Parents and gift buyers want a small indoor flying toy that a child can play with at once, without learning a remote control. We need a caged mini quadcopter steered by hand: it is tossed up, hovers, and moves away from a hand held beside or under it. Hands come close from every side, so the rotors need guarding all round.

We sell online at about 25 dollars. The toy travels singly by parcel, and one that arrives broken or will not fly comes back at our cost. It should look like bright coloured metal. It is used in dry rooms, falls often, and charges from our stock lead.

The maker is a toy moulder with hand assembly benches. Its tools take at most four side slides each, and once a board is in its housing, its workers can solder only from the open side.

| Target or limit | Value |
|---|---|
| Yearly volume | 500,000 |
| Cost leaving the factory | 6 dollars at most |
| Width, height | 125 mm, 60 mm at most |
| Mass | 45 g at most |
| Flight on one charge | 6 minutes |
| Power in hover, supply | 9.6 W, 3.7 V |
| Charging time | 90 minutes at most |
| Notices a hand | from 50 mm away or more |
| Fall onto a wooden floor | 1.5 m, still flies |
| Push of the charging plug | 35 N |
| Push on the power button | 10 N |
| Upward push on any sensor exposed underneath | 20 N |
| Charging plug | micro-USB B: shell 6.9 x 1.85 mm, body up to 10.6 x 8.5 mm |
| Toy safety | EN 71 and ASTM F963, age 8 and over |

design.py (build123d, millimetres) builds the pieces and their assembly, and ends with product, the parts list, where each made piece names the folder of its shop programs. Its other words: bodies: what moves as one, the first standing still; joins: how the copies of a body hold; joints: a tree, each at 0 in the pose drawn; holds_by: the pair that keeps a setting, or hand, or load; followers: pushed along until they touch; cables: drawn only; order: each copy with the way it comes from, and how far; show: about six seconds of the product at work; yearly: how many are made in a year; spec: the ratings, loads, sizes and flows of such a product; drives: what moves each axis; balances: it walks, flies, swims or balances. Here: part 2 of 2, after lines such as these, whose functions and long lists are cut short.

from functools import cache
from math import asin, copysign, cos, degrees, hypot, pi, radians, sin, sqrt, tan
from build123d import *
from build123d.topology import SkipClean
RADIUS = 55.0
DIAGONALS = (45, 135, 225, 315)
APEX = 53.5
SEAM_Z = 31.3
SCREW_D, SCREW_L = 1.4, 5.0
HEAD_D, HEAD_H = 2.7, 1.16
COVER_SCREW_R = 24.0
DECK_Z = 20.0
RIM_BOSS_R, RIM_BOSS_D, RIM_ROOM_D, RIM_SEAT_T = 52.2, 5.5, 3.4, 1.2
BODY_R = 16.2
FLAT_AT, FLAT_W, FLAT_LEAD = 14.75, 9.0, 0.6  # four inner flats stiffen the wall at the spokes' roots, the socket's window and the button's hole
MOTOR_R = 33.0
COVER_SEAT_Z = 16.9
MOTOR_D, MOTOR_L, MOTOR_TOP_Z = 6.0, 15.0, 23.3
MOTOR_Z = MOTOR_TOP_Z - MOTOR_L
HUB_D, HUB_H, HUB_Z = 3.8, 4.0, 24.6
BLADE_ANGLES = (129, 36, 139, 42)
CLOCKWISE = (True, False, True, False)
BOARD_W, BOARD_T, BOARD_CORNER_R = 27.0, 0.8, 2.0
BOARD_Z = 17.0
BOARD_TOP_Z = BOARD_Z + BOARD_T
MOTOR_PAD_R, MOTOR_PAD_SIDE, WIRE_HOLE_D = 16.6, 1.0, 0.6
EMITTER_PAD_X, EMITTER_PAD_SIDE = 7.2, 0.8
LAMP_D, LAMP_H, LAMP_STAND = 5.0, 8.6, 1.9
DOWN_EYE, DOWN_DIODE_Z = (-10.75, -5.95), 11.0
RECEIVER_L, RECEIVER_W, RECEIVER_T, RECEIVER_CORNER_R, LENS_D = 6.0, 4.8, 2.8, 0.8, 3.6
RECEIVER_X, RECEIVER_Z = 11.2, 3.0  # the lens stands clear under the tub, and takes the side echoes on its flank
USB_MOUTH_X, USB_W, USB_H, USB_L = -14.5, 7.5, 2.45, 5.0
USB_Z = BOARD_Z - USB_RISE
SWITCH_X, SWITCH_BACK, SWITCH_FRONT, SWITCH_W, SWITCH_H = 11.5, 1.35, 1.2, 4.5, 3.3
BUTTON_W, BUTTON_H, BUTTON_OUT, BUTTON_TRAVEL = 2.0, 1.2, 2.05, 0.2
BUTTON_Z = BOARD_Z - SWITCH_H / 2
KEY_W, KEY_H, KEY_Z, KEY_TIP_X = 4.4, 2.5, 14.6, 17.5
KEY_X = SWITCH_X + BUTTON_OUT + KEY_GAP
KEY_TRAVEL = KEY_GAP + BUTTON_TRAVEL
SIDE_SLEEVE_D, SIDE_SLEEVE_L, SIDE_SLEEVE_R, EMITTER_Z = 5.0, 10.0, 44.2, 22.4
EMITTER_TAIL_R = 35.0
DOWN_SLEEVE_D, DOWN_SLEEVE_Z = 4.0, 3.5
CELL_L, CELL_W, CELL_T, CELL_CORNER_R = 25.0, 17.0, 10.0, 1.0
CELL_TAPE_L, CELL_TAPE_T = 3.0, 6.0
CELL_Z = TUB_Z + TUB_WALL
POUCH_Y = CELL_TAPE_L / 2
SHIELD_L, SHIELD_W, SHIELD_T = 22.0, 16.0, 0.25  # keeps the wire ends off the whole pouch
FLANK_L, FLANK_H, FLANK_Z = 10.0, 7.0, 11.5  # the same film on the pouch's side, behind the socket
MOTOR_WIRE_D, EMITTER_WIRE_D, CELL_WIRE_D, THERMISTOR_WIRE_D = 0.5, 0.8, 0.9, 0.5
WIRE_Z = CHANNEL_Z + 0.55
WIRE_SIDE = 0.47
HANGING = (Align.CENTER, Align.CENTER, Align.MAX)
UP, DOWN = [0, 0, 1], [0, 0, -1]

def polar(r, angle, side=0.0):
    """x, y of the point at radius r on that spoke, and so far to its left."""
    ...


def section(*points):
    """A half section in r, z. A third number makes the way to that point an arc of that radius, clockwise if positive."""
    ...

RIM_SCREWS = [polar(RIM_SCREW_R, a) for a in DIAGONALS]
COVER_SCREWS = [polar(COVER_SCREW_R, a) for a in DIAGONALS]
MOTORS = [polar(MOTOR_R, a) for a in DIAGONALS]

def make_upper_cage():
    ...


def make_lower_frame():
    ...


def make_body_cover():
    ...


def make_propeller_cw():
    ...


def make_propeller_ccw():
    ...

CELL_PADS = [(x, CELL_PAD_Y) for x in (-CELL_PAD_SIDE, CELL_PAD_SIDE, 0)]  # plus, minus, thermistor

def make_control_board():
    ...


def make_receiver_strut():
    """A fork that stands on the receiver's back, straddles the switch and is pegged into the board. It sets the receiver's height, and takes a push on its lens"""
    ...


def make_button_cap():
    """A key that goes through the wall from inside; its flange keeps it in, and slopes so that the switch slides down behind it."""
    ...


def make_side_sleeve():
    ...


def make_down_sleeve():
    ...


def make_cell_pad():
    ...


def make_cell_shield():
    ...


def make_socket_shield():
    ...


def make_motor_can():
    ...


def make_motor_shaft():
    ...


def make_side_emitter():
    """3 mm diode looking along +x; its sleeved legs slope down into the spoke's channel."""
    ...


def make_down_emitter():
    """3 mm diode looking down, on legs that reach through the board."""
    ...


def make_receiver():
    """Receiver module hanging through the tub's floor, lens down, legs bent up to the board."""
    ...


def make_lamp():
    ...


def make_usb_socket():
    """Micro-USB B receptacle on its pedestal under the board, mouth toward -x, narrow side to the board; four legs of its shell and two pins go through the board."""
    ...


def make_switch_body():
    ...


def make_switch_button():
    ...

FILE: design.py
def make_cell():
    """Pouch cell; the thinner taped end, toward -y, holds its protection circuit and thermistor."""
    with BuildPart() as cell:
        with BuildSketch():
            RectangleRounded(CELL_W, CELL_L, CELL_CORNER_R)
        extrude(amount=CELL_T)
        fillet(cell.edges().filter_by(Plane.XY), 0.6)
        with Locations((0, CELL_TAPE_L - CELL_L / 2, CELL_TAPE_T)):
            Box(CELL_W, CELL_TAPE_L, CELL_T, align=(Align.CENTER, Align.MAX, Align.MIN), mode=Mode.SUBTRACT)
    return cell.part


def make_screw():
    with BuildPart() as screw:
        revolve(section((0, -SCREW_L), (0.15, -SCREW_L), (SCREW_D / 2, 1.1 - SCREW_L), (SCREW_D / 2, 0), (HEAD_D / 2, 0), (HEAD_D / 2, 0.67), (0.95, HEAD_H, -0.7), (0, HEAD_H)), Axis.Z)
        with Locations((0, 0, HEAD_H)):
            for a in (0, 90):
                Box(1.5, 0.35, 0.7, rotation=(0, 0, a), align=HANGING, mode=Mode.SUBTRACT)
    return screw.part


if __name__ == "__main__":
    can, shaft, screw = make_motor_can(), make_motor_shaft(), make_screw()
    side_sleeve, side_emitter = make_side_sleeve(), make_side_emitter()
    rotors = [Location((*at, HUB_Z), (0, 0, angle)) for at, angle in zip(MOTORS, BLADE_ANGLES)]
    sides = [Rot(0, 0, a) * Pos(SIDE_SLEEVE_R, 0, EMITTER_Z) for a in (0, 180)]
    assembly = Compound(children=[
        Location() * make_lower_frame(),  # Lower frame-1
        Location() * make_body_cover(),  # Body cover-1
        Location() * make_upper_cage(),  # Upper cage-1
        *[Location((*at, MOTOR_Z)) * can for at in MOTORS],  # Motor can
        *[Location((*at, MOTOR_Z)) * shaft for at in MOTORS],  # Motor shaft
        *[place * make_propeller_cw() for place in rotors[0::2]],  # Propeller CW
        *[place * make_propeller_ccw() for place in rotors[1::2]],  # Propeller CCW
        Location((0, 0, BOARD_Z)) * make_control_board(),  # Control board-1
        Location((0, 0, BOARD_TOP_Z + LAMP_STAND)) * make_lamp(),  # Lamp-1
        Location((0, 0, BOARD_Z)) * make_usb_socket(),  # USB socket-1
        Location((SWITCH_X, 0, BUTTON_Z)) * make_switch_body(),  # Switch body-1
        Location((SWITCH_X, 0, BUTTON_Z)) * make_switch_button(),  # Switch button-1
        Location((KEY_X, 0, KEY_Z)) * make_button_cap(),  # Button cap-1
        Location((RECEIVER_X, 0, RECEIVER_Z)) * make_receiver(),  # Receiver-1
        Location((RECEIVER_X, 0, RECEIVER_Z + RECEIVER_T)) * make_receiver_strut(),  # Receiver strut-1
        Location((*DOWN_EYE, DOWN_DIODE_Z)) * make_down_emitter(),  # Down emitter-1
        Location((*DOWN_EYE, DOWN_SLEEVE_Z)) * make_down_sleeve(),  # Down sleeve-1
        *[place * side_emitter for place in sides],  # Side emitter
        *[place * Rot(0, 90, 0) * side_sleeve for place in sides],  # Side sleeve
        Location((0, 0, CELL_Z)) * make_cell(),  # Cell-1
        Location((0, POUCH_Y, CELL_Z + CELL_T + SHIELD_T)) * make_cell_pad(),  # Cell pad-1
        Location((0, POUCH_Y, CELL_Z + CELL_T)) * make_cell_shield(),  # Cell shield-1
        Location((-CELL_W / 2, 0, FLANK_Z), (0, -90, 0)) * make_socket_shield(),  # Socket shield-1
        *[Location((*at, COVER_SEAT_Z), (180, 0, 0)) * screw for at in COVER_SCREWS],  # Screw
        *[Location((*at, SEAM_Z - RIM_SEAT_T), (180, 0, 0)) * screw for at in RIM_SCREWS],  # Screw
    ])


def lead(d, colour, *points):
    """A wire through points, each with its direction."""
    return {"d": d, "finish": colour + " plastic", "through": [["frame", [round(v, 2) for v in at], [round(v, 3) for v in way]] for at, way in points]}


def motor_lead(angle, side, colour):
    """From the brush cap, under the can, up the groove, along the arm past the boss, and down into the board."""
    at = lambda r, aside, z: (*polar(r, angle, side * aside), z)
    way = lambda r, z: (*polar(r, angle), z)
    groove_r = MOTOR_R - MOTOR_D / 2 - 0.33
    return lead(MOTOR_WIRE_D, colour,
                (at(groove_r + 3.2, 0.3, MOTOR_Z), way(0, -1)), (at(groove_r + 1.6, 0.3, MOTOR_Z - 1.7), way(-1, 0)), (at(groove_r, 0.3, MOTOR_Z), way(0, 1)),
                (at(groove_r, 0.3, DECK_Z - 1.5), way(0, 1)), (at(groove_r - 2.2, 1.0, DECK_Z + 0.8), way(-1, 0)), (at(COVER_SCREW_R, 1.95, DECK_Z + 0.3), way(-1, -0.2)),
                (at(MOTOR_PAD_R + 2, MOTOR_PAD_SIDE, BOARD_TOP_Z + 2), way(-1, 0)), (at(MOTOR_PAD_R, MOTOR_PAD_SIDE, BOARD_TOP_Z), way(0, -1)))


def emitter_lead(end, side, colour):
    """From the board, under the cover's edge and along the spoke's channel to a leg of the diode."""
    return lead(EMITTER_WIRE_D, colour,
                ((end * EMITTER_PAD_X, side * EMITTER_PAD_SIDE, BOARD_TOP_Z), (0, 0, 1)), ((end * (EMITTER_PAD_X + 2.7), side * 0.6, BOARD_TOP_Z + 2.7), (end, 0, 0)),
                ((end * (BODY_R - 1.5), side * WIRE_SIDE, WIRE_Z), (end, 0, 0)), ((end * EMITTER_TAIL_R, side * WIRE_SIDE, WIRE_Z), (end, 0, 0)))


def cell_lead(pad, d, colour):
    """From the cell's taped end, up between the board's edge and the wall, and over into the board from above."""
    x, y, edge = *pad, -(BOARD_W / 2 + FLAT_AT) / 2
    return lead(d, colour,
                ((x, 0.8 - CELL_L / 2, CELL_Z + CELL_TAPE_T), (0, -0.3, 1)), ((x, edge, BOARD_TOP_Z), UP),
                ((x, (edge + y) / 2, BOARD_TOP_Z + (y - edge) / 2), (0, 1, 0)), ((x, y, BOARD_TOP_Z), DOWN))


BLUE = "#1f9ff0 chrome"  # blue lacquer over evaporated aluminium
MOTOR = "coreless DC motor 0615, 3.7 V 3.7 W, 70000 rpm without load (19000 kV), 0.85 ohm, 1 mm shaft"
SWITCH = "side-push tactile switch SKRTLAE010, 12 V 50 mA, 1.6 N"
PROPELLERS = ["Propeller CW-1", "Propeller CCW-1", "Propeller CW-2", "Propeller CCW-2"]
ROTORS = [f"rotor {k}" for k in (1, 2, 3, 4)]


def spin(turns):
    return {name: -360 * turns if clockwise else 360 * turns for name, clockwise in zip(ROTORS, CLOCKWISE)}


product = {
    "name": "Caged hand-steered mini quadcopter",
    "yearly": 500000,
    "pieces": {
        "Lower frame": {"folder": "lower_frame", "material": "ABS", "finish": BLUE},
        "Body cover": {"folder": "body_cover", "material": "ABS", "finish": BLUE},
        "Upper cage": {"folder": "upper_cage", "material": "ABS", "finish": BLUE},
        "Propeller CW": {"folder": "propeller_cw", "material": "PP", "finish": "black plastic"},
        "Propeller CCW": {"folder": "propeller_ccw", "material": "PP", "finish": "black plastic"},
        "Control board": {"folder": "control_board", "material": "FR4", "finish": "green plastic"},
        "Button cap": {"folder": "button_cap", "material": "ABS", "finish": "black plastic"},
        "Receiver strut": {"folder": "receiver_strut", "material": "ABS", "finish": "black plastic"},
        "Side sleeve": {"folder": "side_sleeve", "material": "silicone", "finish": "black rubber"},
        "Down sleeve": {"folder": "down_sleeve", "material": "silicone", "finish": "black rubber"},
        "Cell pad": {"folder": "cell_pad", "material": "foam", "finish": "dark grey plastic"},
        "Cell shield": {"folder": "cell_shield", "material": "PET", "finish": "#d9a021 plastic"},
        "Socket shield": {"folder": "socket_shield", "material": "PET", "finish": "#d9a021 plastic"},
        "Motor can": {"bought": MOTOR, "material": "steel", "finish": "chrome", "grams": 1.6},
        "Motor shaft": {"bought": MOTOR, "material": "steel", "finish": "chrome", "grams": 0.11},
        "Cell": {"bought": "lithium polymer pouch cell 101725, 3.7 V 300 mAh 25C, with protection circuit, and a 10k thermistor on a third lead", "finish": "aluminium", "grams": 7.7},
        "Lamp": {"bought": "RGB LED 5 mm, common anode, 20 mA 0.06 W", "finish": "dark grey clear", "grams": 0.25},
        "Side emitter": {"bought": "infrared LED 3 mm 940 nm 100 mA 0.15 W, legs sleeved", "finish": "black plastic", "grams": 0.12},
        "Down emitter": {"bought": "infrared LED 3 mm 940 nm 100 mA 0.15 W", "finish": "dark grey plastic", "grams": 0.1},
        "Receiver": {"bought": "miniature infrared receiver module 38 kHz 2.5 to 5.5 V 0.01 W, legs at 1.27 mm", "finish": "black plastic", "grams": 0.25},
        "USB socket": {"bought": "micro-USB B charging socket 5 V 1.8 A, raised type, through-hole, standard mount (not reverse)", "material": "steel", "finish": "chrome", "grams": 0.3},
        "Switch body": {"bought": SWITCH, "finish": "chrome", "grams": 0.1},
        "Switch button": {"bought": SWITCH, "finish": "black plastic", "grams": 0.02},
        "Screw": {"bought": "TAPPING 1.4x5"},
    },
    "bodies": {
        "frame": ["Lower frame-1"],
        **{name: [f"Motor shaft-{k}", prop] for k, (name, prop) in enumerate(zip(ROTORS, PROPELLERS), 1)},
        "button": ["Button cap-1"],
        "switch": ["Switch button-1"],
    },
    "joins": [
        *[[f"Motor can-{k}", holder, "press"] for k in (1, 2, 3, 4) for holder in ("Lower frame-1", "Body cover-1")],
        *[[prop, f"Motor shaft-{k}", "press"] for k, prop in enumerate(PROPELLERS, 1)],
        *[[f"{part}-1", "Control board-1", "solder"] for part in ("Lamp", "USB socket", "Switch body", "Receiver", "Down emitter")],
        ["Down sleeve-1", "Down emitter-1", "press"],
        *[[f"Side sleeve-{k}", other, "press"] for k in (1, 2) for other in (f"Side emitter-{k}", "Lower frame-1")],
        *[[shield, "Cell-1", "glue"] for shield in ("Cell shield-1", "Socket shield-1")],
        ["Cell pad-1", "Cell shield-1", "glue"],
    ],
    "joints": [
        *[{"name": name, "type": "hinge", "on": "frame", "moves": name, "at": [*at, MOTOR_TOP_Z], "axis": UP} for name, at in zip(ROTORS, MOTORS)],
        {"name": "button", "type": "slide", "on": "frame", "moves": "button", "at": [KEY_TIP_X, 0, KEY_Z], "axis": [-1, 0, 0], "range": [0, KEY_TRAVEL], "holds_by": "hand"},
        {"name": "switch", "type": "slide", "on": "frame", "moves": "switch", "at": [SWITCH_X + BUTTON_OUT, 0, BUTTON_Z], "axis": [-1, 0, 0], "range": [0, BUTTON_TRAVEL]},
    ],
    "followers": [{"joint": "switch", "between": ["Switch button-1", "Button cap-1"], "toward": -1}],  # the switch's own spring brings both back
    # Each rotor hovers at 32,000 rpm on 0.41 mN m and 0.89 A, at 71% duty. With 0.12 ohm in cell, shunt and leads and 15% lost in the cage, full throttle
    # lifts 1.65 times the weight at 4.1 V, 1.45 times at 3.7 V (38,000 rpm, 0.59 mN m, 1.25 A) and 1.3 times at 3.5 V.
    "drives": [{"joint": name, "by": [f"Motor can-{k}", f"Motor shaft-{k}"], "rated": 0.00045, "peak": 0.0007, "speed": 38000 * 6} for k, name in enumerate(ROTORS, 1)],
    "balances": True,
    # Rails: VBAT 3.7 V from the cell (7.5 A at 25C; 2.7 A in hover, 5.7 A at most), returning through shunt R23; VBUS 5 V 0.3 A from the USB socket to charger U4;
    # +2V8 from regulator U3 (60 mA), latched on by the switch, for processor U1, motion sensor U2 and the receiver.
    # Motors 1 to 4: VBAT and MOSFETs Q1 to Q4 (rated 5.7 A; 1.4 A at most in flight, 3.7 A if a rotor is blocked), on two 0.5 mm leads each.
    # Side emitters: VBAT and Q5, Q6, on a red and a black wire each, in pulses of 70 mA. Down emitter (Q7), receiver, lamp and switch stand on the board.
    # Charging: 1C, and only while the cell's thermistor (white lead) reads 3 to 45 C. U4 lights the lamp red, then green, and holds U1 in reset while the cable is in.
    # Stop: the button holds U1 in reset through Q8, and pull-downs then keep all four gates off, whatever the firmware does.
    # U1 also drops the gates on a knock, on a low cell, and when a motor that it pulses alone draws over 2.2 A through the shunt.
    # When the downward echo is lost, U1 eases the throttle until the echo is back.
    "cables": [
        *[motor_lead(a, side, colour) for a, clockwise in zip(DIAGONALS, CLOCKWISE)
          for side, colour in zip((1, -1), ("red", "blue") if clockwise else ("white", "black"))],
        *[emitter_lead(end, side, colour) for end in (1, -1) for side, colour in ((-1, "red"), (1, "black"))],
        *[cell_lead(pad, d, colour) for pad, d, colour in zip(CELL_PADS, (CELL_WIRE_D, CELL_WIRE_D, THERMISTOR_WIRE_D), ("red", "black", "white"))],
    ],
    # Cell, board, motors and side emitters go in one by one with free leads. All leads are then soldered into the board from above, the cell's last, before the cover goes on.
    "order": [
        {"put": ["Lower frame-1"]},
        {"put": ["Button cap-1"], "path": [[-4, 0, 0], [0, 0, 25]]},
        {"group": "pack", "steps": [
            {"put": ["Cell-1"]},
            {"put": ["Socket shield-1"], "from": [-1, 0, 0], "travel": 10},
            *[{"put": [copy], "from": UP, "travel": 10} for copy in ("Cell shield-1", "Cell pad-1")]]},
        {"put": ["@pack"], "from": UP, "travel": 30},
        {"group": "electrics", "steps": [
            {"put": ["Control board-1"]},
            {"put": ["USB socket-1"], "from": DOWN, "travel": 8},
            {"put": ["Switch body-1", "Switch button-1"], "from": DOWN, "travel": 8},
            {"put": ["Lamp-1"], "from": UP, "travel": 10},
            {"put": ["Receiver strut-1"], "from": DOWN, "travel": 10},
            {"put": ["Receiver-1", "Down emitter-1"], "from": DOWN, "travel": 20},
            {"put": ["Down sleeve-1"], "from": DOWN, "travel": 15}]},
        {"put": ["@electrics"], "from": UP, "travel": 35},
        *[{"put": [f"Motor can-{k}", f"Motor shaft-{k}"], "from": UP, "travel": 30} for k in (1, 2, 3, 4)],
        *[step for k, end in ((1, 1), (2, -1)) for step in (
            {"group": f"side eye {k}", "steps": [{"put": [f"Side emitter-{k}"]}, {"put": [f"Side sleeve-{k}"], "from": [end, 0, 0], "travel": 10}]},
            {"put": [f"@side eye {k}"], "path": [[-3.5 * end, 0, 0], [0, 0, 20]]})],
        {"put": ["Body cover-1"], "from": UP, "travel": 20},
        {"put": [f"Screw-{k}" for k in (1, 2, 3, 4)], "from": DOWN, "travel": 25},
        {"put": PROPELLERS, "from": UP, "travel": 15},
        {"put": ["Upper cage-1"], "from": UP, "travel": 15},
        {"put": [f"Screw-{k}" for k in (5, 6, 7, 8)], "from": DOWN, "travel": 35},
    ],
    "show": [
        {"move": {"button": KEY_TRAVEL}, "seconds": 0.3},
        {"move": {"button": 0}, "light": True, "seconds": 0.4},
        {"move": spin(2), "seconds": 1.3},
        {"move": spin(14), "seconds": 4, "steady": True},
    ],
    "spec": {
        "size": [2 * RADIUS, 2 * RADIUS, APEX], "volts": 3.7, "watts": 9.6, "run_hours": 0.1,
        "grams": 35,
        "loads": [{"on": "USB socket-1", "newtons": 35, "way": [1, 0, 0], "at": [USB_MOUTH_X, 0, USB_Z]},  # the stiffest micro-USB plug
                  {"on": "Receiver-1", "newtons": 20, "way": UP, "at": [RECEIVER_X, 0, RECEIVER_Z - LENS_D / 2]},  # a landing on the lens
                  {"joint": "button", "newtons": 10}],
    },
}
